Subject: robot to pick cherry tomato trusses

Dear all,

We are a small firm that builds greenhouse machines to order, one grower at a time. Growers can't find enough pickers for cherry tomatoes on the truss. We need a robot that finds a ripe truss, cuts it and lays it in a crate: a six-axis collaborative arm with a picking head, on a pipe rail vehicle. We expect to build 50 a year.

The arm must carry 5 kg at its tool face, head included, reach at least 800 mm from shoulder to wrist, and turn every joint at 150°/s or more. Some growers will want other heads, so the tool face must be ISO 9409-1-50-4-M6. The foot must fit our test stand: four M8 on a 132 mm circle. Stalks are about 4 mm thick, 6 at most, and a truss weighs up to 300 g.

The rails are 51 mm pipes at 550 mm centres, their tops 25 mm above the concrete path at the row's end. The robot must change between path and rails by itself, and do 0.5 m/s on the path. Keep the vehicle within 800 mm wide and 1,300 mm long, and the robot within 220 kg. It carries the grower's crate, 484 x 400 x 160 mm and about 10 kg full. Our chargers are 48 V; it should work four hours on a charge at an average of 400 W.

The air is warm and wet, with sap and spray. The arm must be IP54, and the rest guarded against splashes. People work nearby, so it must stop when touched and have emergency stops to ISO 13850 at both ends. If it fails in a row, one person must be able to push it out.

We are a machine and sheet metal shop without tools for moulded plastics or die castings. Two fitters build each robot, and they must be able to part a joint on the grower's site.

The designer's answer:

**What the shoulder has to hold**

The hard case is the arm stretched out level with 5 kg. I choose 425 mm for the upper arm, 395 for the forearm and 102 to the wrist centre, which makes 922 mm of reach. The load alone then gives 5 x 9.81 x 0.922 = 45 N m at the shoulder. With the links I estimate 106 N m.

Using one joint size throughout would be simplest for the shop. But a large joint weighs about 3 kg more than a wrist needs, and three of them at some 0.85 m add over 70 N m. That makes about 180, past the 150 N m peak of the gear I have in mind. So there are two sizes: large for J1 to J3, small for J4 to J6.

For the reducer I compare planetary and strain wave gears. Five arc minutes of backlash at 922 mm is 1.3 mm at the wrist from one joint, and I also want a hole through the middle for wires. Strain wave gears of 100 to 1 give both. At 180°/s the motor runs at 3,000 rpm.

Axis by axis, with the load at the tool face:

- J1 carries no weight about its axis. The load's inertia is 5 x 0.922² = 4.3 kg m², and the links and the rotor, seen through its gear, add about twice that, so 67 N m brings it to full speed in about 0.6 s.
- J2 holds 106 N m. Its motor gives 1.4 x 100 x 0.8 = 112 and its brake 2 x 100 = 200. The gear is rated at 67 turning and 150 peak, so full stretch with 5 kg is for short moves only.
- J3 needs about 46 N m of the same 67.
- J4 needs about 9 N m. Its gear is rated at 7.8 and peaks at 28; the motor gives 0.25 x 100 x 0.8 = 20.
- J5 needs about 6 N m of 7.8. J6 turns the load about its own axis and sees only what hangs off centre.

A crossed roller bearing takes the tilting at each output, 68 x 110 x 19 in the large joints. Twelve M4 on a 102 mm circle hold the large outputs: 106 N m of tilt pulls the worst screw with 4 x 106 / (12 x 0.102) = 346 N, against about 4,000 N of preload in class 8.8. The gear's peak of 150 N m puts 150 / (12 x 0.051) = 245 N across each, where friction of 0.15 holds 600. The upper tube, 90 mm with a 4 mm wall, sees under 6 MPa at its bored and drilled ends, and about three times that beside the holes, where 6061-T6 endures some 95. I keep its size for stiffness.

The forearm runs 130 mm beside the upper tube's axis. That leaves 130 - 45 - 40 = 45 mm between the tubes, so the forearm can fold back beside the upper arm, to 160° at the elbow, and reach a crate close to the arm's own foot.

**A joint that opens from behind**

The fitters must part joints on site, yet screws on the outside would collect sap. I put the output screws inside. A long driver reaches them from the cap end, through windows in the housing beside the motor. A joint then parts from the link it turns on through its own cap, once the bus wires are unplugged, their tie is cut and the camera cables outside are freed.

Such a housing needs a cup on three posts inside a T-shaped shell. With six housings and an elbow per robot, 350 a year, I choose sand castings in A356, each round one core, with the seats milled. Caps, flanges, shafts and the foot are turned; boards, motors, gears, bearings, brakes and encoders go in from both ends. An O-ring seals each cap, and a moulded rubber lip closes each turning gap. These lips need only a simple two-part mould for each size.

**Holding the stalk before cutting it**

A cup under the truss would have to be as large as the truss and push through the leaves. I grip only the stalk. Two jaws move 12 mm each on racks, driven by one pinion. A spring leaf pinches the stalk on a rubber pad; then the blade above it shuts on an acetal anvil.

The motor's 1.6 N m on a 7.2 mm pitch radius gives 222 N, or 111 N per rack. I estimate that the guides take 46 and the leaf 16, which leaves 49 N at the edge. At a friction of 0.2 the pinch holds 2 x 0.2 x 16 = 6.4 N, against 2.9 N for a 300 g truss at rest. The other 3.5 N allow about 11 m/s² upward, and the controller must keep moves with a truss below that. Between the shut jaws there is 9 mm; less the 1.5 pad and the 0.8 leaf, 6.7 mm remains for the stalk.

The jaws are stainless, the blade hardened. Racks and pinion are nickel plated and run behind rubber plugs and acetal shutters. A depth camera and a colour camera look over the jaws from a bracket behind the gripper.

**One axle for path and rails**

Separate path wheels would need a lift. Instead, each drive wheel has a 100 mm tread for the pipe and a 150 mm tyre inboard of it. The difference in radius is 25 mm, exactly the height of the rail tops. On the path the robot stands on the two tyres and two castors; on the rails it rolls on four flanged wheels. At 460°/s that is 0.60 m/s on the path and 0.40 on the rails.

Two 18 N m gearmotors push with 2 x 18 / 0.075 = 480 N on the tyres. Braking 220 kg at 1.5 m/s² takes 330 N. If the tyres grip, the stop from 0.6 m/s takes 120 mm, plus 36 for 60 ms of reaction, within the bumpers' 175 mm of give. On the rails, from 0.4 m/s, this asks for 0.4² / (2 x 0.151) = 0.53 m/s²; whether the steel treads grip wet pipe that well has to be tested.

The crate settles where the arm stands. With the 160 mm deep pedestal pad in the middle of the 690 mm deck, only 265 mm would remain on either side for a 400 mm crate. So the pedestal stands at the rear edge and the crate in front of it. The shoulder axis, 922 mm above the path, clears the crate's top at 842. With the arm stretched sideways on the rails, 106 N m works against 175 x 9.81 x 0.275 = 472 N m. On the path the castors stand closer in, so there the arm stays folded.

The frame is welded from 40 mm square steel tube on a 10 mm floor plate, whose threads take all the electrical units. Panels, lid and tray are cut and folded sheet. The 48 V, 50 Ah battery holds 2,400 Wh.

**Wires and stopping**

Supply and CAN pair run from board to board through the hollow axes and twist there. The camera cables run outside in spiral wrap, as the wrist's 8 mm bore is left to the bus. The wrist's length is a separate lead, because it will wear first.

Each drive board measures motor current, which is how a touch is sensed. Stop buttons, bumpers and a radio handset all make the drives brake under power before the contactors drop. A key switch and a small second battery free the wheel brakes for pushing by the handles.

**Building it**

Each joint is built and run in on the bench. The frame gets wheels, battery and electrics, then panels and lid. The foot is bolted down and the arm grows outward, wires threaded at each joint. Caps, head, outer cables and crate follow. The wrist end of the forearm is screwed but not bonded, so the wrist comes off whole.

**Check against the brief**

- 5 kg: missed as a continuous rating at full stretch, where J2 and J4 exceed their gears' turning ratings; both stay under the peaks. With the load's centre 100 mm ahead of the tool face, J2 needs about 111 N m, all that its motor gives, J4 about 13, and J5 about 11, also past its rating. The picking head, about 1.2 kg, leaves more room. Before release J2, J4 and J5 need gears rated above these torques, and J2 a stronger motor; as they weigh more, the torques have to be worked out again.
- Reach: met, 922 mm. Joint speed: designed for 180°/s, to be tested under load.
- Tool face and foot pattern: met, four M6 on a 50 mm circle and four M8 on 132.
- Stalks: 6 mm fits; cutting and holding are to be tested.
- Rails and path: tread, gauge and height match; the change between them is to be tested. Path speed: met, 0.60 m/s.
- Width: met, 702 mm over the latches. Length: met, 1,179 mm over the bumpers.
- Mass: 175 to 195 kg estimated, to be weighed.
- Crate: met; it stands loose in a tray of 545 x 477 mm inside, with a 30 mm lip.
- Four hours on 48 V: met, 2,400 / 400 = 6 h with a new battery. Once it has lost a fifth of its capacity, 2,400 x 0.8 / 400 = 4.8 h remain. A 40 Ah battery would be about 5 kg lighter, but would then last only 3.8 h.
- Chargers: open. The socket needs a pilot pin and is fused at 10 A, so I have to ask the buyer for the chargers' plug, current and end voltage.
- IP54 for the arm, splash guarding elsewhere, stopping on touch, pushing by one person: to be tested.
- Emergency stops: met in number and height, one at each end, 630 mm up, where ISO 13850 asks for 600; not met in place while the knife reaches them; the stop circuit is to be tested.
- Shop and fitters: met; no plastics moulds or dies, and joints part through their caps. Castings, rubber lips and bands must be bought from outside, and the fitters' hours per robot have yet to be worked out. 50 a year suits these processes.

The stop buttons lie within the knife's reach, so the attendant must carry the handset. That protects nobody else: before release each end needs a safety laser scanner, tested among leaves and spray, that stops the arm before anyone coming from there is within the knife's reach. Its place, the depth of its field and its way into the stop circuit have to be worked out. No scanner sees through the plants, but the knife can reach through them, so the rows on either side must be kept empty while the robot picks. The model doesn't have these changes yet: it still has the weaker gears in J2, J4 and J5 and the weaker motor in J2, and it lacks the scanners.

Some weak spots stay open. At the ends of travel I estimate that the camera cables bend to 16 mm radius at the wrist and 29 at the elbow, where 40 is usual; before release their loops must grow, or the controller must stop those joints sooner. J4 may turn fully only after J5 has swung the head clear, which the controller must enforce. Renewing a joint's lip ring means parting that joint.

design.py (build123d, millimetres) builds the pieces and their assembly, and ends with product, the parts list, where each made piece names the folder of its shop programs. Part 1 of 5:

FILE: design.py
"""Cherry tomato truss harvester: a six-axis collaborative arm with a gripping and cutting head, on a pipe rail vehicle."""

import math
from collections import defaultdict
from types import SimpleNamespace as Sizes

from build123d import *


# ---------------------------------------------------------------- the arm's axes
ARM_Y, ARM_Z = 280, 770  # middle of the foot's mounting face
SHOULDER_HEIGHT, UPPER_ARM, FOREARM = 152, 425, 395
SHOULDER_OFFSET, ELBOW_OFFSET = 138, 130  # J1 to the upper tube, and back from there to the forearm
WRIST_OFFSET, WRIST_HEIGHT, FLANGE_REACH = 102, 102, 100
POSE = dict(J1=-43, J2=31.5, J3=-125.5, J4=-84.5, J5=-107, J6=0)  # from upright; each axis points to its cap
TRAVEL = dict(J1=175, J2=175, J3=160, J4=175, J5=175, J6=175)  # each way from upright
RATIO, JOINT_SPEED, PAYLOAD = 100, 180, 5

# ---------------------------------------------------------------- fits and standard parts
SLIP, PILOT_PLAY, PRESS, BEARING_FIT, GEAR_FIT, BOND = 0.04, 0.1, 0.03, 0.01, 0.02, 0.06  # on diameter
EDGE = 0.5  # lead-in chamfer
DRILL_TIP = Sizes(carbide=0.18, steel=0.3)  # length of a 140 and a 118 degree point, in diameters
PITCH = {2: 0.4, 2.5: 0.45, 3: 0.5, 4: 0.7, 5: 0.8, 6: 1, 8: 1.25, 10: 1, 12: 1, 20: 1.5}
CLEARANCE = {2: 2.4, 2.5: 2.9, 3: 3.4, 4: 4.5, 5: 5.5, 6: 6.6, 8: 9}
CAP_HEAD = {2: (3.8, 1.5), 2.5: (4.5, 2), 3: (5.5, 2.5), 4: (7, 3), 5: (8.5, 4), 6: (10, 5), 8: (13, 6)}  # diameter, key
BUTTON_HEAD = {2.5: (4.7, 1.5), 3: (5.7, 2), 4: (7.6, 2.5), 5: (9.5, 3)}
SUNK_HEAD = 2.24  # ISO 10642 head, in thread diameters
DOWEL = Sizes(d=3, length=8, sunk=3.5)
RIVET = Sizes(d=3, hole=3.2, head=5.2, high=1.8)
END_WASHER = Sizes(d=26, bore=8.4, t=5)
CAMERA_WASHER = Sizes(d=9, bore=3.2, t=1)  # the depth camera takes 3 of thread at most

# ---------------------------------------------------------------- joints; z runs from the seam toward the cap
SEAM = 0.5  # turning gap between two links
PILOT_HEIGHT, PILOT_DEPTH = 2.5, 3  # spigot of an output flange and its recess
GEAR_RECESS, TOOTH_GAP, FLEX_WALL = 1.5, 0.2, 0.6
REGISTER = 2.5  # how far the output bearing reaches over the circular spline, and the output flange over that bearing
MOTOR_POCKET = Sizes(ledge=1.2, cut=1.6, air=2)  # milled so far under the stator; below that the cast wall stands clear of the winding
POST_WIDTH, BOSS_D, BOSS_HEIGHT = 8, 7, 10  # cast posts for the rear plate and bosses for the cap
PLATE_SEAT = Sizes(step=1, under=0.5)  # the rear plate's register is so much wider than the stator, and deeper than its spigot
CAP_RIM, CAP_SKIN, CAP_CORD = 4, 1.5, 1
WIPER = Sizes(room=5, depth=3, inset=0.3, clear=0.4, wall=0.9, grip=0.5)  # lip ring in the seam; room and grip are on diameter
BRAKE_HUB = Sizes(under=1, length=5, float=1)  # it starts under the back plate, and floats clear of the shaft's shoulder
CAP_ANGLES = (45, 135, 225, 315)
PRY_GROOVE = Sizes(width=1.2, depth=0.8)  # round a cap, under its red ring
SCREW_SEAL = Sizes(bore=2.5, cord=1, seat=(5, 0.8))  # O-ring round each screw of a cap
SEAL_GRIP, NOSE_GAP = 0.2, 1.2  # oversize of a seal as drawn, and the gap from a motor shaft to its output flange
V_RING_STRETCH = 0.7  # on diameter
WAVES, WAVE_SET = 4, 0.6  # a wave washer presses harder than its gear thrusts at peak torque, 120 and 40 N
ZERO_MARK = Sizes(d=2, depth=0.3, back=2)  # dimples that face each other across a seam when the arm stands upright
EAR_T, EAR_WIDTH, EAR_ROOT, LEAD_SLOT = 3.5, 7.5, 4.5, 10  # rear plate
STUD_ANGLES, MOTOR_SLOT, BRAKE_SLOT = (45, 180, 315), 127, 217  # from the neck; leads rise between the ways of the output screws
PLUG_ANGLE = dict(neck=0, motor=90, encoder=155, brake=232, tube=270)
READER_T, BOARD_GAP, BOARD_T, CABLE_PLATE_T = 1, 3, 1.6, 1
TRACK_T, READ_GAP, CHIP_T = 1.5, 0.4, 0.5  # encoder rings and the chips over them, which read across 0.2 to 0.6
RING_SEAT = Sizes(stub=4, press=0.02, hub=3.5, boss=1)  # lengths on which the motor's and the output's encoder ring are centred
LOCK_RING = Sizes(pitch=0.5, t=2, thread=3.2, spanner=1.5)
SPACER_D, SPACER_BORE, CABLE_ARM = 5, 2.7, 5.5
TONGUE = Sizes(width=3.5, height=7, tie=4, angle=sum(STUD_ANGLES[:2]) / 2)  # on the cable plate
LARGE = Sizes(
    name="Large", od=118, cross=73, length=136, neck_d=116, blend=4, ring_t=3, ring_bore=98,
    bore=111, mouth=112.6, land=109, chamber=31, cup_d=92, cup_end=80, posts=(75, 195, 285), post_r=50.5, post_z=98.5, post_m=4, cap_r=53.2,  # casting
    pilot=88, flange_t=6, pcd=102, screws=12, m=4, screw=35, keep_screw=16,  # output
    size=25, pitch_d=63.5, brim_t=3, ring_gear_d=85, ring_gear_t=10, web=40, web_t=9, gear_pcd=77, gear_screw=30,  # gear
    roller_od=110, roller_split=90, roller_bore=68, roller_w=19,  # crossed roller bearing
    stator=85, stack=13, stack_z=56, overhang=5.5, air_d=63, rotor_bore=51, rim=2.2, pocket_d=82, motor_nm=1.4,  # motor
    journal=30, bearing_od=42, bearing_w=7, hub_d=50, seal_od=37, seal_w=4, wave=(41.6, 35, 0.6, 2), preload=200,  # shaft bearings
    shaft_bore=22, shaft_d=28, flat=13, clip=(26.6, 1.5), nose=25, v_ring=(4, 6), tube_od=21, tube_bore=17, steady=(20, 27, 4),  # shaft and cable tube
    brake_d=72, brake_z=81.5, brake_h=14.5, brake_pcd=64, brake_m=3, brake_screw=16, brake_nm=2,
    motor_track=(44, 56), output_track=38, board_d=92, board_bore=20, stud_r=41.5, spacer=10, tongue=7.5,  # encoders and board
    rated=67, peak=150, amps=7.6, plug="JST VH", power_wire="AWG18 PTFE", neck_aside=16, reader_lead=161, leads=dict(motor=88, brake=56, encoders=36, eye=40),
    grams=dict(stack=164, windings=168, rotor=120, ring_gear=185, flexspline=165, cam=160, outer=450, inner=350, coil=250, armature=45, disc=35, ball_ring=9, track=14, reader=13, seal=3, steady=6),
)
SMALL = Sizes(
    name="Small", od=80, cross=51, length=98, neck_d=79, blend=2.5, ring_t=2.5, ring_bore=61,
    bore=73, mouth=74.6, land=71, chamber=11, cup_d=57, cup_end=55, posts=(90, 180, 270), post_r=32, post_z=69, post_m=3, cap_r=34.2,  # casting
    pilot=54, flange_t=5, pcd=64, screws=8, m=3, screw=25, keep_screw=12,  # output
    size=14, pitch_d=35.6, brim_t=2, ring_gear_d=50, ring_gear_t=6, web=27.5, web_t=6, gear_pcd=44, gear_screw=20,  # gear
    roller_od=70, roller_split=55, roller_bore=37, roller_w=13,  # crossed roller bearing
    stator=50, stack=8, stack_z=39, overhang=4, air_d=35, rotor_bore=26, rim=1.6, pocket_d=47.6, motor_nm=0.25,  # motor
    journal=17, bearing_od=26, bearing_w=5, hub_d=33, seal_od=23, seal_w=3, wave=(25.6, 21.4, 0.3, 1.4), preload=70,  # shaft bearings
    shaft_bore=12, shaft_d=16, flat=7.4, clip=(15.2, 1), nose=14, v_ring=(3, 4.5), tube_od=11, tube_bore=8, steady=(10, 15, 4),  # shaft and cable tube
    brake_d=42, brake_z=56, brake_h=12, brake_pcd=36.5, brake_m=2, brake_screw=12, brake_nm=0.4,
    motor_track=(27, 37), output_track=24, board_d=57, board_bore=11, stud_r=24.5, spacer=6, tongue=3.5,  # encoders and board
    rated=7.8, peak=28, amps=1.7, plug="JST XH", power_wire="AWG22 PTFE", neck_aside=14, reader_lead=146, leads=dict(motor=62, brake=51, encoders=34, eye=25),
    grams=dict(stack=40, windings=43, rotor=22, ring_gear=42, flexspline=48, cam=28, outer=140, inner=115, coil=62, armature=12, disc=9, ball_ring=3, track=6, reader=5, seal=1, steady=2),
)
for size in (LARGE, SMALL):
    size.end = size.length - size.ring_t  # the housing's cap end
    size.cap_seat = size.end - CAP_RIM
    size.roller_z = size.flange_t + size.brim_t
    size.gear_z = size.web - size.ring_gear_t
    size.floor = size.web + size.web_t
    size.gear_head = size.floor - 1 - size.gear_screw
    size.hub_top = size.stack_z - MOTOR_POCKET.cut
    size.front_z = size.stack_z - 1 - size.bearing_w
    size.rear_z = size.stack_z + size.stack + 1.5
    size.plate_z = size.stack_z + size.stack + size.overhang + 1
    size.brake_head = size.plate_z + 0.5 + size.brake_screw
    size.plate_seat = size.stator + PLATE_SEAT.step
    size.disc_z = size.brake_z - BRAKE_HUB.under
    size.journal_end = size.disc_z - BRAKE_HUB.float
    size.reader_z = size.post_z + EAR_T
    size.track_z = size.reader_z - CHIP_T - READ_GAP
    size.reader_top = size.reader_z + READER_T
    size.board_z = size.reader_top + BOARD_GAP
    size.tube_end = size.board_z - 1
    size.lock_z = size.track_z + RING_SEAT.boss
    size.steady_z = size.lock_z - RING_SEAT.hub - size.steady[2]
    size.shaft_end = size.steady_z - 0.5
    size.stub_z = size.shaft_end - RING_SEAT.stub
    size.cable_plate_z = size.board_z + BOARD_T + size.spacer
    size.spread = STUD_ANGLES[1] - TONGUE.angle
    size.wire_top = size.length - CAP_SKIN - 3.5
LARGE_NECK = SHOULDER_OFFSET - LARGE.cross
LONG_NECK = WRIST_HEIGHT - SMALL.cross
SHORT_NECK = WRIST_OFFSET - (SHOULDER_OFFSET - ELBOW_OFFSET) - SMALL.cross
LARGE_CLOCK, LONG_NECK_CLOCK = 180 / LARGE.screws, 180 / SMALL.screws  # these rings of threads are turned half a step

# ---------------------------------------------------------------- links
FOOT = Sizes(d=149, height=SHOULDER_HEIGHT - LARGE.cross, collar=8, rim=10, pcd=132, scallop=14, land=14)
FOOT_ROOM = Sizes(d=102, roof=14, recess=118, plate_t=3, plate_pcd=110, socket=20, spacer=20)
UPPER_TUBE = Sizes(d=90, wall=4, flange_t=9, ties=(166, 282), tie_loop=8)
TUBE_SPIGOT = Sizes(d=82.5, length=25, bore=70, screw_z=7, angles=(30, 120, 210, 300))
UPPER_START = LARGE_NECK + UPPER_TUBE.flange_t
UPPER_LENGTH = UPPER_ARM - 2 * UPPER_START
BAND = Sizes(skirt=7.5, height=17, wall=2.5, lip=1.4, room=5, stretch=2)
ELBOW = Sizes(face=ELBOW_OFFSET - LARGE.cross, reach=70, lead=2, wall=4.5, flange_t=14)
FORE_TUBE = Sizes(d=80, wall=3, ties=(88, 220), tie_loop=8.5)
FORE_SPIGOT = Sizes(d=74.5, length=20, bore=63, screw_z=10, seal_z=16, angles=(112.5, 157.5, 247.5, 292.5))
FORE_LENGTH = FOREARM - LONG_NECK - ELBOW.reach
TOOL_FLANGE = Sizes(d=78, length=FLANGE_REACH - SMALL.cross, nose=5, socket_angle=125, socket_back=30, button_back=24, room=33, groove=(14, 1, 0.3))
ISO_9409 = Sizes(d=63, pcd=50, recess=31.5, depth=6, pin=6, pin_length=16)  # ISO 9409-1-50-4-M6
TOOL_BOARD = Sizes(name="Tool", d=50, stud_r=20.5, angles=(0, 270, 180), bridge=315, spread=45, tongue=SMALL.tongue, spacer=15)
TOOL_PLUG = Sizes(elbow=37, tail=56)
TIE = Sizes(width=4.8, t=1.3, bundle=9, head=140, tail=(14, 0.9), upper_angle=100, fore_angle=215)
COUPLER = Sizes(d=12, aside=6.5)  # push-pull plug pairs between the forearm's ties

# ---------------------------------------------------------------- picking head; z runs along the tool, y up
BRACKET = Sizes(t=6, width=60, top=145, corner=14, hole=20, hole_x=17.5, hole_y=(52, 115), rim_hole=(2, 3, -20))
HEAD_CLIP = Sizes(angle=205, z=5.5)  # on the adapter's rim, behind the gripper
ADAPTER = Sizes(d=70, t=10, flange_t=6, screw=(12, 26), pilot=20, pilot_h=2)
DEPTH_CAMERA = Sizes(width=90, height=25, depth=25, y=91, screws=45, bezel=3.5, lenses=((-31, 7), (-7, 9), (19, 7), (32, 6)))
TOP_CAMERA = Sizes(side=34, depth=11, y=131, stand=28, tilt=10, screws=9, seam=0.5, pivot=(5, 1.2))
GRIPPER = Sizes(width=63, height=35, length=87, front_t=4, side_t=1.5, side_length=76, side_height=33, side_y=13.8, side_z=(26, 43, 60), top_x=-22, top_z=(36, 47, 58))
GRIPPER_ROOM = Sizes(motor_z=66, bulkhead=3, bore=23, pilot=10, floor=14, height=22.6, start=4, end=74, window=10, corner=3.5, mount=(24, 14.3), front_x=25)
GRIPPER_LEAD = Sizes(z=11, hole=8, d=4.6)
GRIP_MOTOR = Sizes(d=22, length=56, shaft=6, flat=2.5, shaft_length=17, pcd=17, rated=1.6, peak=2.9)
GRIP_BOARD = Sizes(length=50, height=21.6, z=46, studs=((-22, -7.8), (22, 7.8)))
PINION = Sizes(module=0.8, teeth=18, hub=12, z=69.5, hub_h=7.5, width=9, screw_z=73.5, backlash=0.06)
PINION_R = PINION.module * PINION.teeth / 2
RACK = Sizes(back=14, depth=10, gaps=(7, 11), land=0.4, lug_y=8.6, play=0.08)  # tooth gaps on each side of the pinion
JAW = Sizes(length=100, root=(4.5, 17.5), root_length=15, arm=5, knee=43, inner=4.5, outer=9, top=12.5, tip_low=-1.5, nose=15, tip_edge=2, window=8, window_z=(6, -23), rebate=12, crotch=3.5, travel=12)
LUG = Sizes(x=(7.7, 14.3), z=(3, 9), overtravel=1.5)  # two screws and two dowels, crosswise; the racks can run on as the jaws spring and the anvil wears
GROOVE_PLUG = Sizes(t=3, sunk=1.3, grip=0.3)  # closes the mouth of a rack's groove
SHUTTER = Sizes(t=1, lap=2, play=0.2)  # rides on a rack's lug, between jaw and front plate
JAW_Z = GRIPPER.length + GRIPPER.front_t + SHUTTER.t + SHUTTER.play
BLADE = Sizes(t=0.8, heel=-9, toe=7.4, edge=3.1, bevel=20, screws=(-6, 12))  # along the tool from the stalk; the edge shuts on the anvil
ANVIL = Sizes(t=2, lip=1.5)  # its lip bears on the jaw's inner face
PAD = Sizes(t=1.5, height=11, length=14, y=5)
LEAF = Sizes(t=0.8, radius=3.2, foot=16, length=44, lean=3.85, preload=6, screws=(5, 12), curl=40, tongue=(4, 3.5))  # holds the stalk before the blade meets it
JAW_SLANT = math.degrees(math.atan2(JAW.root[1] - JAW.arm - JAW.inner, JAW.knee - JAW.root_length))
STALK_Z = JAW_Z + JAW.length - JAW.nose
STALK_D, FRUIT_D = 4, 25
STALK_X = BLADE.edge - STALK_D / 2
TRUSS = [(-1, -20, 6), (10, -20, -13), (17, -45, -11), (11, -69, -1), (18, -74, -22), (11, -98, -2), (22, -102, -23), (13, -127, -5), (23, -129, -24), (21, -148, -13)]
PICKED = [(-151, 36), (-110, 105), (-97, 28), (-56, 92), (-40, 58), (-13, 88), (-11, 41), (21, 28), (30, 70), (54, 43), (91, 72), (92, 130), (93, 25), (132, 33), (145, 120)]
UNRIPE = [(-87, 74), (18, 128), (65, 100), (185, 95), (205, 55)]
PICKED_D, UNRIPE_D = 32, 27

# ---------------------------------------------------------------- vehicle
LID = Sizes(side=690, z=ARM_Z - 90, t=2, edge=13)
TRAY = Sizes(width=548, depth=480, lip=30, t=1.5, y=-57, screws=(300, 240))
CRATE = Sizes(width=484, depth=400, height=160, y=-32, wall=2.5, rib=2.5, rim=13, proud=6, corner=10, foot=5, belt=20, bay=92, hole=5, across=13, up=12, rows=(44, 108))
LATCH = Sizes(width=16, t=1.5, reach=36, rivet_x=31, rivet_y=9.5, hook=10, wire=2.4, top=18, length=46, ear_y=13, ear_z=22, side_y=(-292, 48, 292), front_x=286)
NAME_PLATE = Sizes(width=82, height=50, t=1.5, x=-168, top=LID.z - 33)
PEDESTAL_PAD = Sizes(width=184, depth=160, t=15, corner=8, hole=70, eyes=(80, 68))
P_CLIP = Sizes(bore=8, t=1, width=12, screw=12, tab=18, y=65)  # on the pad's edge
COLUMN = Sizes(side=100, wall=5, corner=8)
FRAME = Sizes(side=676, tube=40, wall=3, corner=4, floor_z=155, floor_t=10, top=LID.z - 75, beam_y=230, screw_z=(235, 415, 535))
FLOOR_TOP = FRAME.floor_z + FRAME.floor_t
POST = Sizes(wall=5, corner=7.5)  # thick enough for the panels' threads
POST_AT = (FRAME.side - FRAME.tube) / 2
POST_Z = FLOOR_TOP + FRAME.tube
POST_LENGTH = FRAME.top - FRAME.tube - POST_Z
CROSS_LENGTH = FRAME.side - 2 * FRAME.tube
COLUMN_LENGTH = ARM_Z - PEDESTAL_PAD.t - FRAME.top
LID_SEAL = Sizes(width=10, t=5, squeezed=3.4)  # closed-cell foam
GASKET = Sizes(gap=4, width=6, back=12, z=LID.z - 16, height=20)  # closed-cell foam round the pedestal
BUMPER = Sizes(length=680, height=130, nose=100, depth=250, stroke=175, z=214, over=11, screws=180, lead_x=-230, gland=8)  # at both ends; from 0.6 m/s the vehicle stops in 160
PANEL = Sizes(t=1.5, bottom=150, top=LID.z - LID.t - LID_SEAL.squeezed, ledge=14, ledge_length=640)
STOP_Z = LID.z - 50  # ISO 13850 asks for 600 or more
REAR_HOLES = dict(stop=(-200, STOP_Z, 22.3), rear_lamp=(200, STOP_Z, 22.3), cables=(80, LID.z - 45, 20), radio=(-240, 400, 20.3), wlan=(-120, STOP_Z, 20.3),  # x, z, diameter
                  release=(-200, 480, 22.3), service=(-110, 480, 22.3), isolator=(-200, 300, 22.3), charge=(-110, 300, 20.3), rear_range=(200, 300, 18.3))
FRONT_HOLES = dict(front_stop=(-200, STOP_Z, 22.3), front_lamp=(-120, STOP_Z, 22.3), front_range=(240, 300, 18.3))
PANEL_HOLES = {90: REAR_HOLES, 270: FRONT_HOLES}
HANDLE = Sizes(centres=FRAME.screw_z[2] - FRAME.screw_z[1], width=24, height=48, leg=22, bar=13, grip=9)  # on each post's upper screws
HANDSET = Sizes(size=(70, 170, 36), corner=8, keys=(28, 26))
HOLSTER = Sizes(z=380, height=70, wall=3, back=9, play=0.5, screws=40)  # on the front panel
RANGE_SENSOR = Sizes(d=18, pitch=1, out=12, length=55, y=-92)  # one looks down on each rail, one ahead and one astern
GUIDE_READER = Sizes(y=70, side=70, height=50, screws=50, hole=20)  # under the floor; reads a line and tags on the path from 105 above
NUT_T = 4  # panel nuts
SOCKET_CAP = Sizes(thread=23, start=8, end=16, d=27, t=2)  # M23x1 coupling thread
WHEEL = Sizes(gauge=550, tread_d=100, tread_w=55, flange_d=130, flange_w=25, tyre_d=150, shaft=20, hub=42, dish=84, drive_y=260, idler_y=-265)  # for 51 mm pipe rails
TYRE = Sizes(bore=124, width=20, z=-4, lip=128, lip_t=2)  # in a channel beside the flange, which meets the pipe 3.5 before the tyre would
WHEEL_X = (WHEEL.gauge - WHEEL.tread_w) / 2 - WHEEL.flange_w
AXLE_Z = WHEEL.tyre_d / 2
WHEEL_BEARING = (20, 42, 12)  # 6004
BEARING_FLOAT = 0.3  # under an idler's outboard bearing, which stands on the spacer alone
KEY = Sizes(side=6, length=32, sunk=3.5, top=12.8)  # DIN 6885
HANGER = Sizes(t=10, width=104, gap=10, pilot=56, pcd=70, collar=26, flange=40)
GEARMOTOR = Sizes(d=80, gear=70, length=165)
CASTOR = Sizes(x=138, y=-130, d=125, width=37, trail=38, plate=(100, 85, 3), holes=(80, 60), race=(64, 11), hub=44, axle=10)
BATTERY = Sizes(x=0, y=-200, size=(330, 175, 250), straps=110, handle=(120, 20, 38), handle_x=85)
STRAP = Sizes(t=3, width=30, foot=24, reach=16)
BATTERY_PAD = Sizes(length=50, t=4, squeezed=2.9, x=135)
BATTERY_STOP = Sizes(length=160, height=25, t=10, play=0.5)  # fore and aft, against braking
UNIT_EAR, UNIT_T = 12, 2  # mounting flanges of the electrical units
UNITS = {  # x, y and size
    "Power panel": (-160, 0, (200, 140, 80)),
    "Arm controller": (170, 130, (180, 245, 45)),
    "Vision computer": (-170, 185, (180, 130, 60)),
    "Wheel driver": (160, -45, (150, 70, 35)),
    "Brake resistor": (245, -190, (60, 165, 30)),
    "Radio receiver": (-245, -190, (60, 140, 40)),
    "Brake release supply": (10, -35, (70, 120, 65)),
}
FLOOR_HOLE = Sizes(x=25, y=130, d=20, bore=8)  # for the gearmotors' cables

# ---------------------------------------------------------------- sockets and cables
SOCKETS = {  # on each unit's top, from its middle
    "Power panel": dict(battery=("XT60", -50, 0), charge=("MR30", 40, 50), stop=("Micro-Fit 2x2", -80, 50), computer=("Micro-Fit 2", -10, 50), arm=("XT30", 80, 20), wheels=("XT30", 80, -50),
                        radio=("Micro-Fit 2x4", -85, -20), release=("Micro-Fit 2x2", 40, -20), front=("Micro-Fit 2", -85, -50), rear=("Micro-Fit 2", -88, 15), front_stop=("Micro-Fit 2x2", 20, -50),
                        arm_stop=("Micro-Fit 2x3", 75, 50), wheel_stop=("Micro-Fit 2x3", 80, -15)),
    "Arm controller": dict(supply=("XT30", -50, -70), network=("RJ45", -60, 20), arm=("Mini-Fit 2x2", -65, 95), stop=("Micro-Fit 2x3", -60, -30), resistor=("Mini-Fit 2", 70, -95),
                           release=("Micro-Fit 2", -20, -100)),
    "Vision computer": dict(supply=("Micro-Fit 2", 0, -45), bus=("JST XH 2", 70, -45), network=("RJ45", 70, -10), depth=("USB-A", 70, 25), colour=("USB-A", 70, 45),
                            radio=("JST XH 2", -70, -45), service=("RJ45", 0, 45), wlan=("SMA", 35, 45), guide=("Micro-Fit 2x2", 35, -45), front_lamp=("Micro-Fit 2", 0, -15), rear_lamp=("Micro-Fit 2", 0, 15),
                            left_rail=("Micro-Fit 2x2", -70, -15), right_rail=("Micro-Fit 2x2", 35, -15), front_range=("Micro-Fit 2x2", -35, -45), rear_range=("Micro-Fit 2x2", 35, 15)),
    "Wheel driver": dict(supply=("XT30", -55, -15), bus=("JST XH 2", -55, 15), left=("Mini-Fit 2x5", -10, 10), right=("Mini-Fit 2x5", 40, 10), stop=("Micro-Fit 2x3", -28, -15),
                         release=("Micro-Fit 2", 0, -20)),
    "Brake resistor": dict(dump=("Mini-Fit 2", 0, 65)),
    "Radio receiver": dict(stop=("Micro-Fit 2x4", 0, 50), bus=("JST XH 2", 10, 15), radio=("SMA", 10, -20)),
    "Brake release supply": dict(supply=("Micro-Fit 2x2", -20, 0), key=("Micro-Fit 2x2", -20, 45), arm=("Micro-Fit 2", 20, 45), wheels=("Micro-Fit 2", 20, -35)),
}
MOUTHS = {"XT60": (16, 8.6, 8), "XT30": (10.6, 5.6, 6), "Micro-Fit 2x2": (7.4, 7.4, 6), "Micro-Fit 2": (7.4, 4.4, 6), "Mini-Fit 2x2": (10, 10, 9), "Mini-Fit 2x5": (22.6, 10, 9),
          "MR30": (12.1, 5.9, 6), "Micro-Fit 2x3": (10.4, 7.4, 6), "Mini-Fit 2": (5.8, 10, 9), "JST XH 2": (7.8, 6.2, 5), "RJ45": (12, 9, 14), "USB-A": (12.5, 5, 12), "USB-C": (8.6, 2.8, 6.5),
          "Micro-Fit 2x4": (13.4, 7.4, 6), "SMA": (8.5, 8.5, 4), "JST GH 4": (6.6, 4.6, 3)}  # to each plug's standard
BATTERY_SOCKET = Pos(-130, BATTERY.size[1] / 2, 170) * Rot(-90, 0, 0)
READER_BOOT = Sizes(size=(4, 8, 1.2), back=1.5)  # potting over the root of the reader's lead
GRIPPER_LOOP = [(-112, 12, -27), (-127, -8, -8), (-100, -10, 28)]  # from the tool face
CAMERA_LOOP = [(-96, 77, 18), (-115, 40, 15), (-115, 9, 15), (-102, -13, 12), (-76, -10, 4), (-52, -2, 0)]  # from the tool face
WRIST_LOOP = [(-252, 145, 1275), (-243, 215, 1215), (-225, 300, 1175), (-185, 345, 1165), (-130, 330, 1180), (-88, 288, 1220)]  # bows out behind the wrist, for its whole travel
ELBOW_LOOP = [(94, 444, 1235), (128, 524, 1218), (112, 610, 1203), (58, 665, 1200), (32, 627, 1200), (34, 551, 1176)]  # bows out behind the elbow
BASE_LOOP = [(-32, 468, 970), (-20, 480, 780), (0, 490, 540), (45, 455, 460), (88, 400, 540), (95, 368, 670)]  # its slack hangs behind the vehicle
REAR_LOOP = [(85, 365, 808), (68, 405, 770), (72, 405, 670)]
INSIDE_LOOP = [(75, 210, 635), (0, 160, 610), (-80, 185, 490)]


# ================================================================ shared features
UP = (Align.CENTER, Align.CENTER, Align.MIN)
DOWN = (Align.CENTER, Align.CENTER, Align.MAX)
FLIP = Rot(180, 0, 0)


def polar(radius, angle):
    return radius * math.cos(math.radians(angle)), radius * math.sin(math.radians(angle))


def around(radius, angles):
    return [polar(radius, angle) for angle in angles]


def bolt_circle(pcd, count):
    """Evenly spaced points, the first half a step from +x."""
    return around(pcd / 2, [(k + 0.5) * 360 / count for k in range(count)])


def corners(x, y, at=(0, 0)):
    return [(at[0] + a * x, at[1] + b * y) for a, b in ((1, 1), (-1, 1), (-1, -1), (1, -1))]


def outline(section):
    """A turned section's corners (diameter, z, chamfer) as points (radius, z)."""
    spots, points = [Vector(c[0] / 2, c[1]) for c in section], []
    for k, (corner, spot) in enumerate(zip(section, spots)):
        if len(corner) > 2:
            points += [spot + (other - spot).normalized() * corner[2] for other in (spots[k - 1], spots[(k + 1) % len(spots)])]
        else:
            points.append(spot)
    return [(p.X, p.Y) for p in points]


def turned(section, plane=Plane.XZ):
    with BuildSketch(plane) as sketch:
        Polygon(*outline(section), align=None)
    return sketch.sketch


def ring(bore, d, z0, z1):
    return [(bore, z0), (d, z0), (d, z1), (bore, z1)]


def holes(points, z, way, d, depth, thread=0, sink=0, cbore=None, ream=False, on=Plane.XY, tip=DRILL_TIP.carbide):
    """Like holes that start at height z over a plane and run up (1) or down (-1). With thread, d is the thread's size and thread its depth."""
    mouths = [Plane(on.from_local_coords((x, y, z)), z_dir=on.z_dir * -way) for x, y in points]
    return Sizes(mouths=mouths, d=d, drill=round(d - PITCH[d], 2) if thread else d, depth=depth, thread=thread, sink=sink, cbore=cbore, ream=ream, tip=tip)


def tapped(points, z, way, m, thread, **more):
    return holes(points, z, way, m, thread + 2 * PITCH[m], thread, **more)


def sunk(points, z, way, m, depth, **more):
    return holes(points, z, way, CLEARANCE[m], depth, sink=SUNK_HEAD * m, **more)


def radial(angle):
    """The plane that looks outward at this angle about z; its y runs along z."""
    return Plane((0, 0, 0), x_dir=polar(1, angle + 90), z_dir=polar(1, angle))


def drill(sets):
    """Cuts sets of holes in the part that is being built."""
    tools = []
    for h in sets:
        wall = [(h.d, -h.thread), (h.drill, -h.thread)] if h.thread else []
        if h.cbore:
            mouth = [(h.cbore[0], 0), (h.cbore[0], -h.cbore[1]), (h.d, -h.cbore[1])]
        else:
            mouth = [(h.sink, 0), (h.d, (h.d - h.sink) / 2)] if h.sink else [(h.d, 0)]
        section = [(0, 0), *mouth, *wall, (h.drill, -h.depth), (0, -h.depth - h.tip * h.drill)]
        tool = revolve(turned(section), Axis.Z, mode=Mode.PRIVATE)
        tools += [mouth * tool.solid() for mouth in h.mouths]
    if tools:
        add(tools, mode=Mode.SUBTRACT)


def threads(sets):
    return [{"male": False, "d": h.d, "pitch": PITCH[h.d], "from": list(m.origin), "to": list(m.origin - m.z_dir * h.thread)} for h in sets if h.thread for m in h.mouths]


def fold(t, height, plane):
    """Section of a flange folded up at an inside radius of one thickness: its bend, and its straight leg."""
    with BuildSketch(plane) as bend:
        with Locations((0, 2 * t)):
            Circle(2 * t)
            Circle(t, mode=Mode.SUBTRACT)
        Rectangle(2 * t, 2 * t, align=Align.MIN, mode=Mode.INTERSECT)
    with BuildSketch(plane) as leg:
        with Locations((t, 2 * t)):
            Rectangle(t, height - 2 * t, align=Align.MIN)
    return bend.sketch, leg.sketch


def make_turned(section, sets=()):
    with BuildPart() as part:
        revolve(turned(section), Axis.Z)
        drill(sets)
    return part.part


# ================================================================ standard parts
def socket(key, top, depth):
    with BuildSketch(Plane.XY.offset(top)) as sketch:
        RegularPolygon(key / 2, 6, major_radius=False)
    extrude(sketch.sketch, -depth, mode=Mode.SUBTRACT)


def make_cap_screw(m, length):
    head, key = CAP_HEAD[m]
    with BuildPart() as screw:
        Cylinder(m / 2, length, align=DOWN)
        Cylinder(head / 2, m, align=UP)
        socket(key, m, 0.55 * m)
    return screw.part


def make_button_screw(m, length):
    head, key = BUTTON_HEAD[m]
    with BuildPart() as screw:
        revolve(turned([(0, -length), (m, -length), (m, 0), (head, 0), (head, 0.12 * m), (0.8 * head, 0.4 * m), (0.5 * head, 0.55 * m), (0, 0.55 * m)]), Axis.Z)
        socket(key, 0.55 * m, 0.35 * m)
    return screw.part


def make_sunk_screw(m, length):
    with BuildPart() as screw:
        revolve(turned([(0, -length), (m, -length), (m, (1 - SUNK_HEAD) * m / 2), (SUNK_HEAD * m, 0), (0, 0)]), Axis.Z)
        socket(0.65 * m, 0, 0.4 * m)
    return screw.part


def make_set_screw(m, length):
    with BuildPart() as screw:
        Cylinder(m / 2, length, align=DOWN)
        socket(m / 2, 0, m / 2)
    return screw.part


def make_dowel(d, length):
    return make_turned([(0, 0), (d, 0, d / 10), (d, length, d / 10), (0, length)])


def make_rivet(grip):
    head = [(RIVET.d, 0), (RIVET.head, 0), (0.7 * RIVET.head, 0.7 * RIVET.high), (0, RIVET.high)]
    return make_turned([*head, *[(d, -grip - z) for d, z in reversed(head)]])


def make_o_ring(bore, cord):
    with BuildPart() as seal:
        Torus((bore + cord) / 2, cord / 2)
    return seal.part


def make_inner_ring(bore, od, width):
    return make_turned(ring(bore, bore + 0.32 * (od - bore), 0, width))


def make_outer_ring(bore, od, width):
    return make_turned(ring(bore + 0.32 * (od - bore) + 0.4, od, 0, width))


def make_spacer(length):
    return make_turned(ring(SPACER_BORE, SPACER_D, 0, length))


def make_grommet(hole, bore, panel):
    lip = hole + 4
    return make_turned([(bore, -2), (lip, -2, 1), (lip, 0), (hole, 0), (hole, panel), (lip, panel), (lip, panel + 2, 1), (bore, panel + 2)])


# ================================================================ joint housings
def seat_holes(j, on=Plane.XY, wall=None):
    """Threads and dowel hole that take an output flange. Where wall(y) leaves no floor under a thread, it runs through."""
    depth, points = 2 * j.m + 0.5, bolt_circle(j.pcd, j.screws)
    aside = {p: abs(on.from_local_coords(p).Y) for p in points}
    through = [p for p in points if wall and wall(aside[p] - j.m / 2) < depth + j.m]
    sets = [tapped([p for p in points if p not in through], 0, -1, j.m, depth, on=on)]
    if through:
        sets.append(tapped(through, 0, -1, j.m, math.ceil(max(wall(aside[p] + j.m / 2) for p in through) + 2 * PITCH[j.m]), on=on))
    return [*sets, holes([(j.pcd / 2, 0)], 0, -1, DOWEL.d + 0.1, DOWEL.length - DOWEL.sunk + 1, sink=DOWEL.d + 0.8, on=on)]


def neck_seat(j, neck, clock=0):
    return Plane(Plane((neck, 0, j.cross), x_dir=(0, 1, 0), z_dir=(1, 0, 0)).location * Rot(0, 0, clock))


def neck_holes(j, neck, clock):
    return seat_holes(j, neck_seat(j, neck, clock), lambda y: neck - math.sqrt((j.mouth / 2) ** 2 - y**2))


def gear_holes(j):
    return [tapped(bolt_circle(j.gear_pcd, j.screws), j.web, 1, j.m, j.web_t + 2 * PITCH[j.m])]


def cap_end_holes(j):
    return [tapped(around(j.post_r, j.posts), j.post_z, -1, j.post_m, 2 * j.post_m), tapped(around(j.cap_r, CAP_ANGLES), j.cap_seat, -1, 2.5, 6.5, cbore=SCREW_SEAL.seat)]


def zero_marks(d, x, z, on=Plane.XZ):
    return [holes([(x, z)], way * d / 2, -way, ZERO_MARK.d, ZERO_MARK.depth, on=on) for way in (1, -1)]


def housing_marks(j, neck):
    return zero_marks(j.neck_d, neck - ZERO_MARK.back, j.cross) + zero_marks(j.od, 0, SEAM + ZERO_MARK.back)


def housing_skin(j, neck, stock=0):
    """The T of barrel and neck, blended where they meet."""
    with BuildPart() as skin:
        with Locations((0, 0, SEAM - stock)):
            Cylinder(j.od / 2, j.end - SEAM + 2 * stock, align=UP, rotation=(0, 0, 180))
        with Locations(Plane((0, 0, j.cross), x_dir=(0, 0, 1), z_dir=(1, 0, 0))):
            Cylinder(j.neck_d / 2, neck + stock, align=UP)
        fillet(skin.edges().filter_by(GeomType.BSPLINE), j.blend)
    return skin.part


def motor_cup(j, stock=0):
    """The cup inside a housing: gear seat in front, seal and bearing in its hub, stator and the rear plate's register behind."""
    front, hub, ledge, land = j.web - GEAR_RECESS, j.hub_top + stock, j.stack_z - MOTOR_POCKET.ledge, j.pocket_d - stock
    relief = j.stator - 2 * j.rim + 2 * MOTOR_POCKET.air
    outside = [(j.cup_d, front, 0.8), (j.cup_d, j.cup_end, 0.8)]
    pocket = [(land, ledge), (relief, ledge), (relief, j.floor), (j.hub_d, j.floor, 1), (j.hub_d, hub)]
    if stock:
        return [(j.seal_od - 2 * stock, front), *outside, (land, j.cup_end), *pocket, (j.seal_od - 2 * stock, hub)]
    step = j.plate_z - PLATE_SEAT.under
    stator = [(j.plate_seat, j.cup_end, EDGE), (j.plate_seat, step), (j.stator + BOND, step, 0.3), (j.stator + BOND, j.stack_z), (land, j.stack_z)]
    bearing = [(j.bearing_od, hub, EDGE), (j.bearing_od, j.front_z), (j.seal_od, j.front_z)]
    return [(j.seal_od, j.web, EDGE), (j.ring_gear_d, j.web), (j.ring_gear_d, front, 0.3), *outside, *stator, *pocket, *bearing]


def housing_room(j, neck, stock=0, prints=0):
    """What a housing leaves hollow. Three posts carry the cup; wires and the long driver pass between them."""
    mouth, z0, z1, land = j.mouth - 2 * stock, SEAM - prints, j.end + prints, stock / 4
    flare, seat, shoulder = mouth + 2 * EDGE, j.land + WIPER.room, SEAM + WIPER.depth
    entry = [(flare, z0), (mouth, z0 + EDGE)] if stock else [(seat + 2 * WIPER.inset, z0), (seat, z0 + WIPER.inset), (seat, shoulder), (mouth, shoulder)]
    with BuildPart() as room:
        front = [(0, z0), *entry, (mouth, j.chamber - land), (j.bore, j.chamber - land)]
        back = [(j.bore, j.cap_seat + land), (mouth, j.cap_seat + land), (mouth, z1 - EDGE), (flare, z1), (0, z1)]
        revolve(turned(front + back), Axis.Z)
        with Locations(neck_seat(j, 0)):
            Cylinder(j.pilot / 2 - 2, neck + prints, align=UP)
        revolve(turned(motor_cup(j, stock)), Axis.Z, mode=Mode.SUBTRACT)
        with Locations(*[Rot(0, 0, a) * Pos((j.cup_d + j.bore) / 4, 0, j.web + 2) for a in j.posts]):
            Box((j.bore - j.cup_d) / 2 + 2, POST_WIDTH, j.post_z + stock - j.web - 2, align=UP, mode=Mode.SUBTRACT)
        with BuildSketch(Plane.XY.offset(j.cap_seat - BOSS_HEIGHT)):
            with Locations(*[Rot(0, 0, a) * Pos(j.cap_r + BOSS_D / 2, 0) for a in CAP_ANGLES]):
                SlotCenterToCenter(BOSS_D, BOSS_D)
        extrude(amount=BOSS_HEIGHT + stock, mode=Mode.SUBTRACT)
    return room.part


def pilot_recess(j):
    return make_turned([(0, 0), (j.pilot + 2 * EDGE, 0), (j.pilot, -EDGE), (j.pilot, -PILOT_DEPTH), (0, -PILOT_DEPTH)])


def make_housing(j, neck, clock=0):
    skin, room, recess = housing_skin(j, neck), housing_room(j, neck), pilot_recess(j)
    with BuildPart() as housing:
        add(skin)
        add(room, mode=Mode.SUBTRACT)
        with Locations(neck_seat(j, neck)):
            add(recess, mode=Mode.SUBTRACT)
        drill([*neck_holes(j, neck, clock), *gear_holes(j), *cap_end_holes(j), *housing_marks(j, neck)])
    return housing.part


def make_large_housing():
    return make_housing(LARGE, LARGE_NECK, LARGE_CLOCK)


def make_small_housing():
    return make_housing(SMALL, LONG_NECK, LONG_NECK_CLOCK)


def make_short_housing():
    return make_housing(SMALL, SHORT_NECK)


# ================================================================ caps
def seal_bore(j, cord):
    return round(j.mouth - 1.7 * cord)


def seal_groove(j, d, middle, cord):
    """O-ring groove in a rim of diameter d that sits in a housing's mouth."""
    bottom, half = seal_bore(j, cord), 0.7 * cord
    return [(d, middle - half), (bottom, middle - half), (bottom, middle + half), (d, middle + half)]


def cap_section(j):
    rim, crown, room = j.mouth - 0.15, j.ring_bore - 0.3, j.ring_bore - 4
    groove, lip = crown - 2 * PRY_GROOVE.depth, j.end + PRY_GROOVE.width
    return [(0, j.length - CAP_SKIN), (room, j.length - CAP_SKIN), (room, j.cap_seat, 2.5), (rim, j.cap_seat, 0.3), *seal_groove(j, rim, j.cap_seat + CAP_RIM / 2, CAP_CORD),
            (rim, j.end), (crown, j.end), (groove, j.end), (groove, lip), (crown, lip), (crown, j.length, 0.3), (0, j.length)]


def cap_holes(j):
    return [holes(around(j.cap_r, CAP_ANGLES), j.end, -1, CLEARANCE[2.5], CAP_RIM + 0.5)]


def make_cap(j):
    return make_turned(cap_section(j), cap_holes(j))


def cap_ring_section(j):
    return [(j.ring_bore, j.end), (j.od - 1, j.end), (j.od - 1, j.length, 0.8), (j.ring_bore, j.length, 0.3)]


def cap_ring_holes(j):
    return [sunk(around(j.cap_r, CAP_ANGLES), j.length, -1, 2.5, j.ring_t + 0.3)]


def make_cap_ring(j):
    return make_turned(cap_ring_section(j), cap_ring_holes(j))


# ================================================================ inside a joint
def output_flange_section(j):
    """Its collar centres the flexspline's brim and the output bearing on each other; the wiper's lip runs on the hard anodised land before it."""
    rim, spigot, bore, top, step = j.mouth - 0.6, j.pilot - PILOT_PLAY, j.tube_od + 1, j.roller_z + REGISTER, SEAM + WIPER.depth + WIPER.clear
    return [(bore, 1 - PILOT_HEIGHT, 0.3), (bore + 3, 1 - PILOT_HEIGHT), (bore + 3, -PILOT_HEIGHT), (spigot, -PILOT_HEIGHT, EDGE), (spigot, 0), (j.land, 0, 0.3),
            (j.land, step), (rim, step), (rim, top), (j.roller_od, top, 0.3), (j.roller_od, j.flange_t), (bore, j.flange_t)]


def wiper_section(j):
    """A moulded ring, bonded in the housing. Its greased lip leans outward, so that spray presses it on; it drags less than 0.3 N m."""
    w, seat, front, back = WIPER, j.land + WIPER.room, SEAM + WIPER.inset, SEAM + WIPER.depth
    tip, heel, web = j.land - w.grip, j.land + 2 * w.inset, back - w.wall
    return [(tip, front), (tip + 2 * w.wall, front), (heel + 2 * w.wall, web), (seat - 2 * w.wall, web), (seat - 2 * w.wall, front), (seat - BOND, front),
            (seat - BOND, back), (heel, back), (heel, web)]


def make_wiper_ring(j):
    return make_turned(wiper_section(j))


def ring_holes(j, top, depth):
    return holes(bolt_circle(j.pcd, j.screws), top, -1, CLEARANCE[j.m], depth + 0.5)


def dowel_hole(j):
    return holes([(j.pcd / 2, 0)], 0, 1, DOWEL.d, j.flange_t + 1.5, ream=True, sink=DOWEL.d + 0.6)


def keep_points(j):
    return around(j.pcd / 2 - 1, (90, 270))


def output_flange_holes(j):
    return [holes(bolt_circle(j.pcd, j.screws), 0, 1, CLEARANCE[j.m], j.flange_t + 0.5), sunk(keep_points(j), 0, 1, 3, j.flange_t + 0.5), dowel_hole(j)]


def make_output_flange(j):
    return make_turned(output_flange_section(j), output_flange_holes(j))


def cable_tube_section(j):
    """Its far end is a plain pilot with a shoulder, for a steady bearing and the output's encoder ring."""
    land, collar, pilot = j.tube_od + 1 + PRESS, j.tube_od + 3.5, j.steady[0] - BEARING_FIT
    return [(j.tube_bore, -PILOT_HEIGHT, 0.8), (collar, -PILOT_HEIGHT), (collar, 1 - PILOT_HEIGHT), (land, 1 - PILOT_HEIGHT), (land, j.flange_t),
            (j.tube_od, j.flange_t + 1.5), (j.tube_od, j.steady_z), (pilot, j.steady_z), (pilot, j.tube_end, 0.2), (j.tube_bore, j.tube_end, 0.3)]


def make_cable_tube(j):
    return make_turned(cable_tube_section(j))


def motor_shaft_section(j, grind=0):
    """The front nose carries the V-ring, and the rear one, ground with the journals, the encoder ring."""
    end, journal, seat, shoulder = j.shaft_d - SLIP, j.journal + BEARING_FIT + grind, j.rotor_bore - BOND, j.journal + 2.5
    groove, clip, top = j.clip[0], j.gear_z - j.clip[1] - 0.1, j.stack_z + j.stack
    tip, back, stub = j.flange_t + NOSE_GAP, j.flange_t + j.v_ring[1], j.nose + RING_SEAT.press + grind
    return [(j.shaft_bore, tip), (j.nose, tip, 0.3), (j.nose, back), (end, back, 0.3), (end, clip), (groove, clip), (groove, j.gear_z), (end, j.gear_z), (end, j.web - 0.5),
            (journal, j.web - 0.5, 0.2), (journal, j.stack_z - 1), (shoulder, j.stack_z - 1), (shoulder, j.stack_z), (seat, j.stack_z, EDGE), (seat, top),
            (j.rotor_bore + 2, top), (j.rotor_bore + 2, top + 1), (shoulder, top + 1), (shoulder, j.rear_z), (journal, j.rear_z),
            (journal, j.journal_end, 0.3), (end, j.journal_end), (end, j.stub_z, 0.2), (stub, j.stub_z), (stub, j.shaft_end, 0.3), (j.shaft_bore, j.shaft_end)]


def shaft_flats(j):
    """From and to, along the shaft: the flats that drive the cam and the brake disc."""
    return [(j.flange_t, j.web - 0.5), (j.journal_end, j.shaft_end)]


def make_motor_shaft(j):
    with BuildPart() as shaft:
        revolve(turned(motor_shaft_section(j)), Axis.Z)
        for z0, z1 in shaft_flats(j):
            with Locations((j.flat, 0, z0)):
                Box(j.shaft_d, j.shaft_d, z1 - z0, align=(Align.MIN, Align.CENTER, Align.MIN), mode=Mode.SUBTRACT)
    return shaft.part


def d_bore(j, z0, z1):
    with BuildSketch(Plane.XY.offset(z0)) as bore:
        Circle(j.shaft_d / 2)
        with Locations((j.flat + SLIP / 2, 0)):
            Rectangle(j.shaft_d, j.shaft_d, align=(Align.MIN, Align.CENTER), mode=Mode.SUBTRACT)
    extrude(bore.sketch, z1 - z0, mode=Mode.SUBTRACT)


def rear_plate_section(j):
    """Spigot and bearing seat are turned in one set-up."""
    neck, pocket, room, ears, spigot = j.wave[1] - 0.4, j.rear_z + j.bearing_w + j.wave[3], j.brake_d + 2, j.bore - 2, j.plate_seat - BEARING_FIT
    return [(neck, pocket), (j.bearing_od, pocket), (j.bearing_od, j.rear_z, EDGE), (j.hub_d, j.rear_z, EDGE), (j.hub_d, j.plate_z), (spigot, j.plate_z, EDGE),
            (spigot, j.cup_end + 1), (j.cup_d - 3, j.cup_end + 3), (j.cup_d - 3, j.post_z), (ears, j.post_z), (ears, j.reader_z), (room, j.reader_z, 0.3), (room, j.brake_z), (neck, j.brake_z)]


def rear_plate_plan(j):
    """Seen from the cap: a rim with three ears, and two slots for the leads of motor and brake."""
    with BuildSketch() as plan:
        Circle(j.board_d / 2)
        with Locations(*[Rot(0, 0, a) for a in j.posts]):
            Rectangle(j.bore / 2, EAR_WIDTH, align=(Align.MIN, Align.CENTER))
        fillet([v for v in plan.vertices() if math.hypot(v.X, v.Y) < j.board_d / 2 + 1], EAR_ROOT)
        with Locations(*[Rot(0, 0, a) * Pos(j.brake_d / 2 + LEAD_SLOT - 1.5, 0) for a in (MOTOR_SLOT, BRAKE_SLOT)]):
            SlotCenterToCenter(LEAD_SLOT, LEAD_SLOT, mode=Mode.SUBTRACT)
    return plan.sketch


def brake_points(j):
    return bolt_circle(j.brake_pcd, 3)


def stud_points(j):
    return around(j.stud_r, STUD_ANGLES)


def rear_plate_holes(j):
    return [holes(around(j.post_r, j.posts), j.reader_z, -1, CLEARANCE[j.post_m], EAR_T + 0.5), tapped(stud_points(j), j.reader_z, -1, 2.5, 5.5),
            tapped(brake_points(j), j.plate_z, 1, j.brake_m, j.brake_z - j.plate_z + 2 * PITCH[j.brake_m])]


def make_rear_plate(j):
    plan = rear_plate_plan(j)
    with BuildPart() as plate:
        revolve(turned(rear_plate_section(j)), Axis.Z)
        extrude(plan, j.length, mode=Mode.INTERSECT)
        drill(rear_plate_holes(j))
    return plate.part


def cable_plate_points(j):
    return around(j.stud_r, (-j.spread, j.spread))


def make_cable_plate(j):
    """A bridge over a board or socket; the wires from the tube are tied to its tongue."""
    t, ((x, y), _) = CABLE_PLATE_T, cable_plate_points(j)
    root = j.tongue + 2 * t
    sections = fold(t, TONGUE.height, Plane((root, 0, 0), x_dir=(-1, 0, 0), z_dir=(0, 1, 0)))
    with BuildPart() as plate:
        with BuildSketch():
            with Locations((x, 0)):
                SlotCenterToCenter(2 * abs(y), CABLE_ARM, rotation=90)
                Rectangle(x - root, TONGUE.width, align=(Align.MAX, Align.CENTER))
            with Locations(*cable_plate_points(j)):
                Circle(CLEARANCE[2.5] / 2, mode=Mode.SUBTRACT)
        extrude(amount=t)
        for section in sections:
            extrude(section, TONGUE.width / 2, both=True)
    return plate.part


def make_drive_board(j):
    return make_turned(ring(j.board_bore, j.board_d, 0, BOARD_T), [holes(stud_points(j), 0, 1, SPACER_BORE, BOARD_T)])


def make_large_cap():
    return make_cap(LARGE)


def make_small_cap():
    return make_cap(SMALL)


def make_large_cap_ring():
    return make_cap_ring(LARGE)


def make_small_cap_ring():
    return make_cap_ring(SMALL)


def make_large_output_flange():
    return make_output_flange(LARGE)


def make_small_output_flange():
    return make_output_flange(SMALL)


def make_large_wiper_ring():
    return make_wiper_ring(LARGE)


def make_small_wiper_ring():
    return make_wiper_ring(SMALL)


def make_large_cable_tube():
    return make_cable_tube(LARGE)


def make_small_cable_tube():
    return make_cable_tube(SMALL)


def make_large_motor_shaft():
    return make_motor_shaft(LARGE)


def make_small_motor_shaft():
    return make_motor_shaft(SMALL)


def make_large_rear_plate():
    return make_rear_plate(LARGE)


def make_small_rear_plate():
    return make_rear_plate(SMALL)


def make_large_cable_plate():
    return make_cable_plate(LARGE)


def make_small_cable_plate():
    return make_cable_plate(SMALL)


def make_tool_cable_plate():
    return make_cable_plate(TOOL_BOARD)


def make_large_drive_board():
    return make_drive_board(LARGE)


def make_small_drive_board():
    return make_drive_board(SMALL)

def make_stator_stack(j):
    with BuildPart() as stack:
        with BuildSketch(Plane.XY.offset(j.stack_z)):
            Circle(j.stator / 2)
            Circle(j.air_d / 2, mode=Mode.SUBTRACT)
            with PolarLocations(j.air_d / 2, 18):
                Rectangle(2, 1.5, mode=Mode.SUBTRACT)
            with PolarLocations((j.air_d + j.stator) / 4 - j.rim / 4, 18):
                Rectangle((j.stator - j.air_d) / 4, j.air_d / 12, mode=Mode.SUBTRACT)
        extrude(amount=j.stack)
    return stack.part


def make_stator_windings(j):
    bore, od, top = j.air_d + 1.6, j.stator - 2 * j.rim, j.stack_z + j.stack
    with BuildPart() as windings:
        for root, tip in ((j.stack_z, j.stack_z - j.overhang), (top, top + j.overhang)):
            revolve(turned([(bore, root), (od, root), (od, tip, 1), (bore, tip, 1)]), Axis.Z)
        with BuildSketch(Plane.XY.offset(j.stack_z)):
            with PolarLocations((j.air_d + j.stator) / 4 - j.rim / 4, 18):
                Rectangle((j.stator - j.air_d) / 4, j.air_d / 12)
        extrude(amount=j.stack)
    return windings.part


def make_rotor(j):
    with BuildPart() as rotor:
        with BuildSketch(Plane.XY.offset(j.stack_z)):
            Circle(j.air_d / 2 - 0.6)
            Circle(j.rotor_bore / 2, mode=Mode.SUBTRACT)
            with PolarLocations(j.air_d / 2 - 0.6, 20):
                Rectangle(3, 0.8, mode=Mode.SUBTRACT)
        extrude(amount=j.stack)
    return rotor.part


def make_circular_spline(j):
    return make_turned(ring(j.pitch_d + 2 * TOOTH_GAP, j.ring_gear_d - GEAR_FIT, j.gear_z, j.web), [holes(bolt_circle(j.gear_pcd, j.screws), j.gear_z, 1, CLEARANCE[j.m], j.ring_gear_t)])


def make_flexspline(j):
    """A hat: the brim is clamped at its edge, the thin cup reaches into the circular spline."""
    bore, brim, top, skin = j.pitch_d - 2 * FLEX_WALL, j.roller_od - GEAR_FIT, j.web - 0.5, j.flange_t + 0.5
    section = [(bore, skin), (j.roller_split, skin), (j.roller_split, j.flange_t), (brim, j.flange_t), (brim, j.roller_z), (j.roller_split, j.roller_z),
               (j.roller_split, skin + FLEX_WALL), (j.pitch_d, skin + FLEX_WALL), (j.pitch_d, top), (bore, top)]
    return make_turned(section, [ring_holes(j, j.roller_z, j.brim_t), holes(keep_points(j), j.roller_z, -1, CLEARANCE[3], j.brim_t)])


def make_wave_generator(j):
    major, width = j.pitch_d / 2 - FLEX_WALL - TOOTH_GAP, j.ring_gear_t - 0.5
    with BuildPart() as cam:
        with BuildSketch(Plane.XY.offset(j.gear_z)):
            Ellipse(major, major - j.pitch_d / RATIO)
        extrude(amount=width)
        revolve(turned(ring(1.55 * major, 1.8 * major, j.gear_z, j.gear_z + 1)), Axis.Z, mode=Mode.SUBTRACT)  # between the thin bearing's races
        d_bore(j, j.gear_z, j.web)
    return cam.part


def roller_threads(j):
    return [tapped(keep_points(j), j.roller_z, 1, 3, 9)]


def make_roller_outer_ring(j):
    return make_turned(ring(j.roller_split + 0.2, j.roller_od - GEAR_FIT, j.roller_z, j.roller_z + j.roller_w), [ring_holes(j, j.roller_z + j.roller_w, j.roller_w), *roller_threads(j)])


def make_roller_inner_ring(j):
    """Its register sits on the circular spline."""
    front, od, top = j.roller_z + 1, j.roller_split - 0.2, j.gear_z + REGISTER
    screws = holes(bolt_circle(j.gear_pcd, j.screws), front, 1, CLEARANCE[j.m], j.gear_z - front, cbore=(CAP_HEAD[j.m][0] + 0.4, j.gear_head - front))
    return make_turned([(j.roller_bore, front), (od, front), (od, top), (j.ring_gear_d, top, 0.3), (j.ring_gear_d, j.gear_z), (j.roller_bore, j.gear_z)], [screws])


def make_lip_seal(j):
    return make_turned([(j.journal + 1, 0), (j.seal_od + SEAL_GRIP, 0), (j.seal_od + SEAL_GRIP, -j.seal_w), (j.seal_od - 2, -j.seal_w), (j.seal_od - 2, -1), (j.journal + 2.5, -1),
                        (j.journal + 1.5, 0.5 - j.seal_w), (j.journal - 0.2, 0.5 - j.seal_w)])


def make_v_ring(j):
    """Turns with the motor shaft; its lip runs on the output flange and keeps the gear's grease out of the shaft's bore."""
    bore, (high, width) = j.nose - V_RING_STRETCH, j.v_ring
    return make_turned([(bore, 0.3 * width), (bore + 1.8 * high, -SEAL_GRIP), (bore + 2 * high, 0.3), (bore + 0.6 * high, 0.4 * width), (bore + 2 * high, 0.4 * width), (bore + high, width), (bore, width)])


def make_circlip(j):
    with BuildPart() as clip:
        with BuildSketch():
            Circle(j.shaft_d * 0.62)
            Circle(j.clip[0] / 2, mode=Mode.SUBTRACT)
            Rectangle(j.shaft_d, 2, align=(Align.MIN, Align.CENTER), mode=Mode.SUBTRACT)
        extrude(amount=j.clip[1])
    return clip.part


def make_wave_washer(j):
    od, bore, t, high = j.wave
    rise = (high + WAVE_SET - t) / 2
    rims = [Edge.make_spline([(*polar(d / 2, a), rise + polar(rise, WAVES * a)[0]) for a in range(0, 360, 9)], periodic=True) for d in (bore, od)]
    with BuildPart() as washer:
        extrude(Face.make_surface_from_curves(*rims), amount=t, dir=(0, 0, 1))
    return washer.part


def brake_levels(j):
    """Tops of the back plate, the friction disc and the armature."""
    return j.brake_z + 1.5, j.brake_z + 3.5, j.brake_z + 5


def make_brake_coil(j):
    plate, disc, armature = brake_levels(j)
    top = j.brake_z + j.brake_h
    with BuildPart() as coil:
        revolve(turned(ring(j.shaft_d + 6, j.brake_d, j.brake_z, plate)), Axis.Z)
        with Locations(*[(x, y, plate) for x, y in brake_points(j)]):
            Cylinder(j.brake_m / 2 + 1.1, armature - plate + 1, align=UP)
        revolve(turned(ring(j.shaft_d + 6, j.brake_d, armature + 0.15, top)), Axis.Z)
        drill([holes(brake_points(j), top, -1, CLEARANCE[j.brake_m], j.brake_h, cbore=(CAP_HEAD[j.brake_m][0] + 0.4, top - j.brake_head))])
    return coil.part


def make_brake_armature(j):
    plate, disc, armature = brake_levels(j)
    return make_turned(ring(j.shaft_d + 6, j.brake_d, disc + 0.15, armature + 0.15), [holes(brake_points(j), disc, 1, j.brake_m + 2.3, 2)])


def make_brake_disc(j):
    """Slides on the shaft's flat, so that the springs clamp both its linings."""
    plate, disc, _ = brake_levels(j)
    top = j.disc_z + BRAKE_HUB.length
    with BuildPart() as rotor:
        revolve(turned(ring(0, j.shaft_d + 4, j.disc_z, top)), Axis.Z)
        revolve(turned(ring(0, j.brake_pcd - j.brake_m - 3.2, plate + 0.08, disc + 0.08)), Axis.Z)
        d_bore(j, j.disc_z, top)
    return rotor.part


def make_motor_encoder_ring(j):
    """Pressed on the shaft's end, up to its shoulder. The outer ring of the cable tube's steady bearing floats in its hub."""
    (bore, od), (_, seat, width), hub = j.motor_track, j.steady, j.shaft_d + 4
    back, web = j.brake_z + j.brake_h + 0.5, j.steady_z + width + 0.4
    return make_turned([(j.nose, j.stub_z, 0.2), (hub, j.stub_z), (hub, back), (od, back), (od, j.track_z), (bore, j.track_z), (bore, web),
                        (seat, web, 0.3), (seat, j.shaft_end), (j.nose, j.shaft_end)])


def make_output_encoder_ring(j):
    """Centred on the cable tube's pilot, and clamped with the steady bearing against its shoulder, which sets the gap to the reader."""
    bore, back, foot = j.steady[0], j.track_z - TRACK_T, j.lock_z - RING_SEAT.hub
    boss, hub = bore + 1.6, bore + 4
    return make_turned([(bore, foot, 0.2), (boss, foot), (boss, back), (j.output_track, back), (j.output_track, j.track_z), (hub, j.track_z), (hub, j.lock_z), (bore, j.lock_z)])


def make_encoder_lock_ring(j):
    od, slot = j.steady[0] + 4, LOCK_RING.spanner
    with BuildPart() as nut:
        with BuildSketch(Plane.XY.offset(j.lock_z)):
            Circle(od / 2)
            Circle(j.steady[0] / 2, mode=Mode.SUBTRACT)
            with PolarLocations(od / 2, 4):
                Rectangle(slot, slot, mode=Mode.SUBTRACT)
        extrude(amount=LOCK_RING.t)
    return nut.part


def make_encoder_reader(j):
    with BuildPart() as reader:
        revolve(turned(ring(j.board_bore + 5, j.board_d, j.reader_z, j.reader_top)), Axis.Z)
        with Locations((sum(j.motor_track) / 4, 0, j.reader_z), (1 - j.output_track / 2, 0, j.reader_z)):
            Box(4, 5, CHIP_T, align=DOWN)
        with Locations(Rot(0, 0, j.reader_lead) * Pos(j.board_d / 2 - READER_BOOT.back, 0, j.reader_top)):
            Box(*READER_BOOT.size, align=(Align.MAX, Align.CENTER, Align.MIN))
        drill([holes(stud_points(j), j.reader_z, 1, SPACER_BORE, READER_T)])
    return reader.part
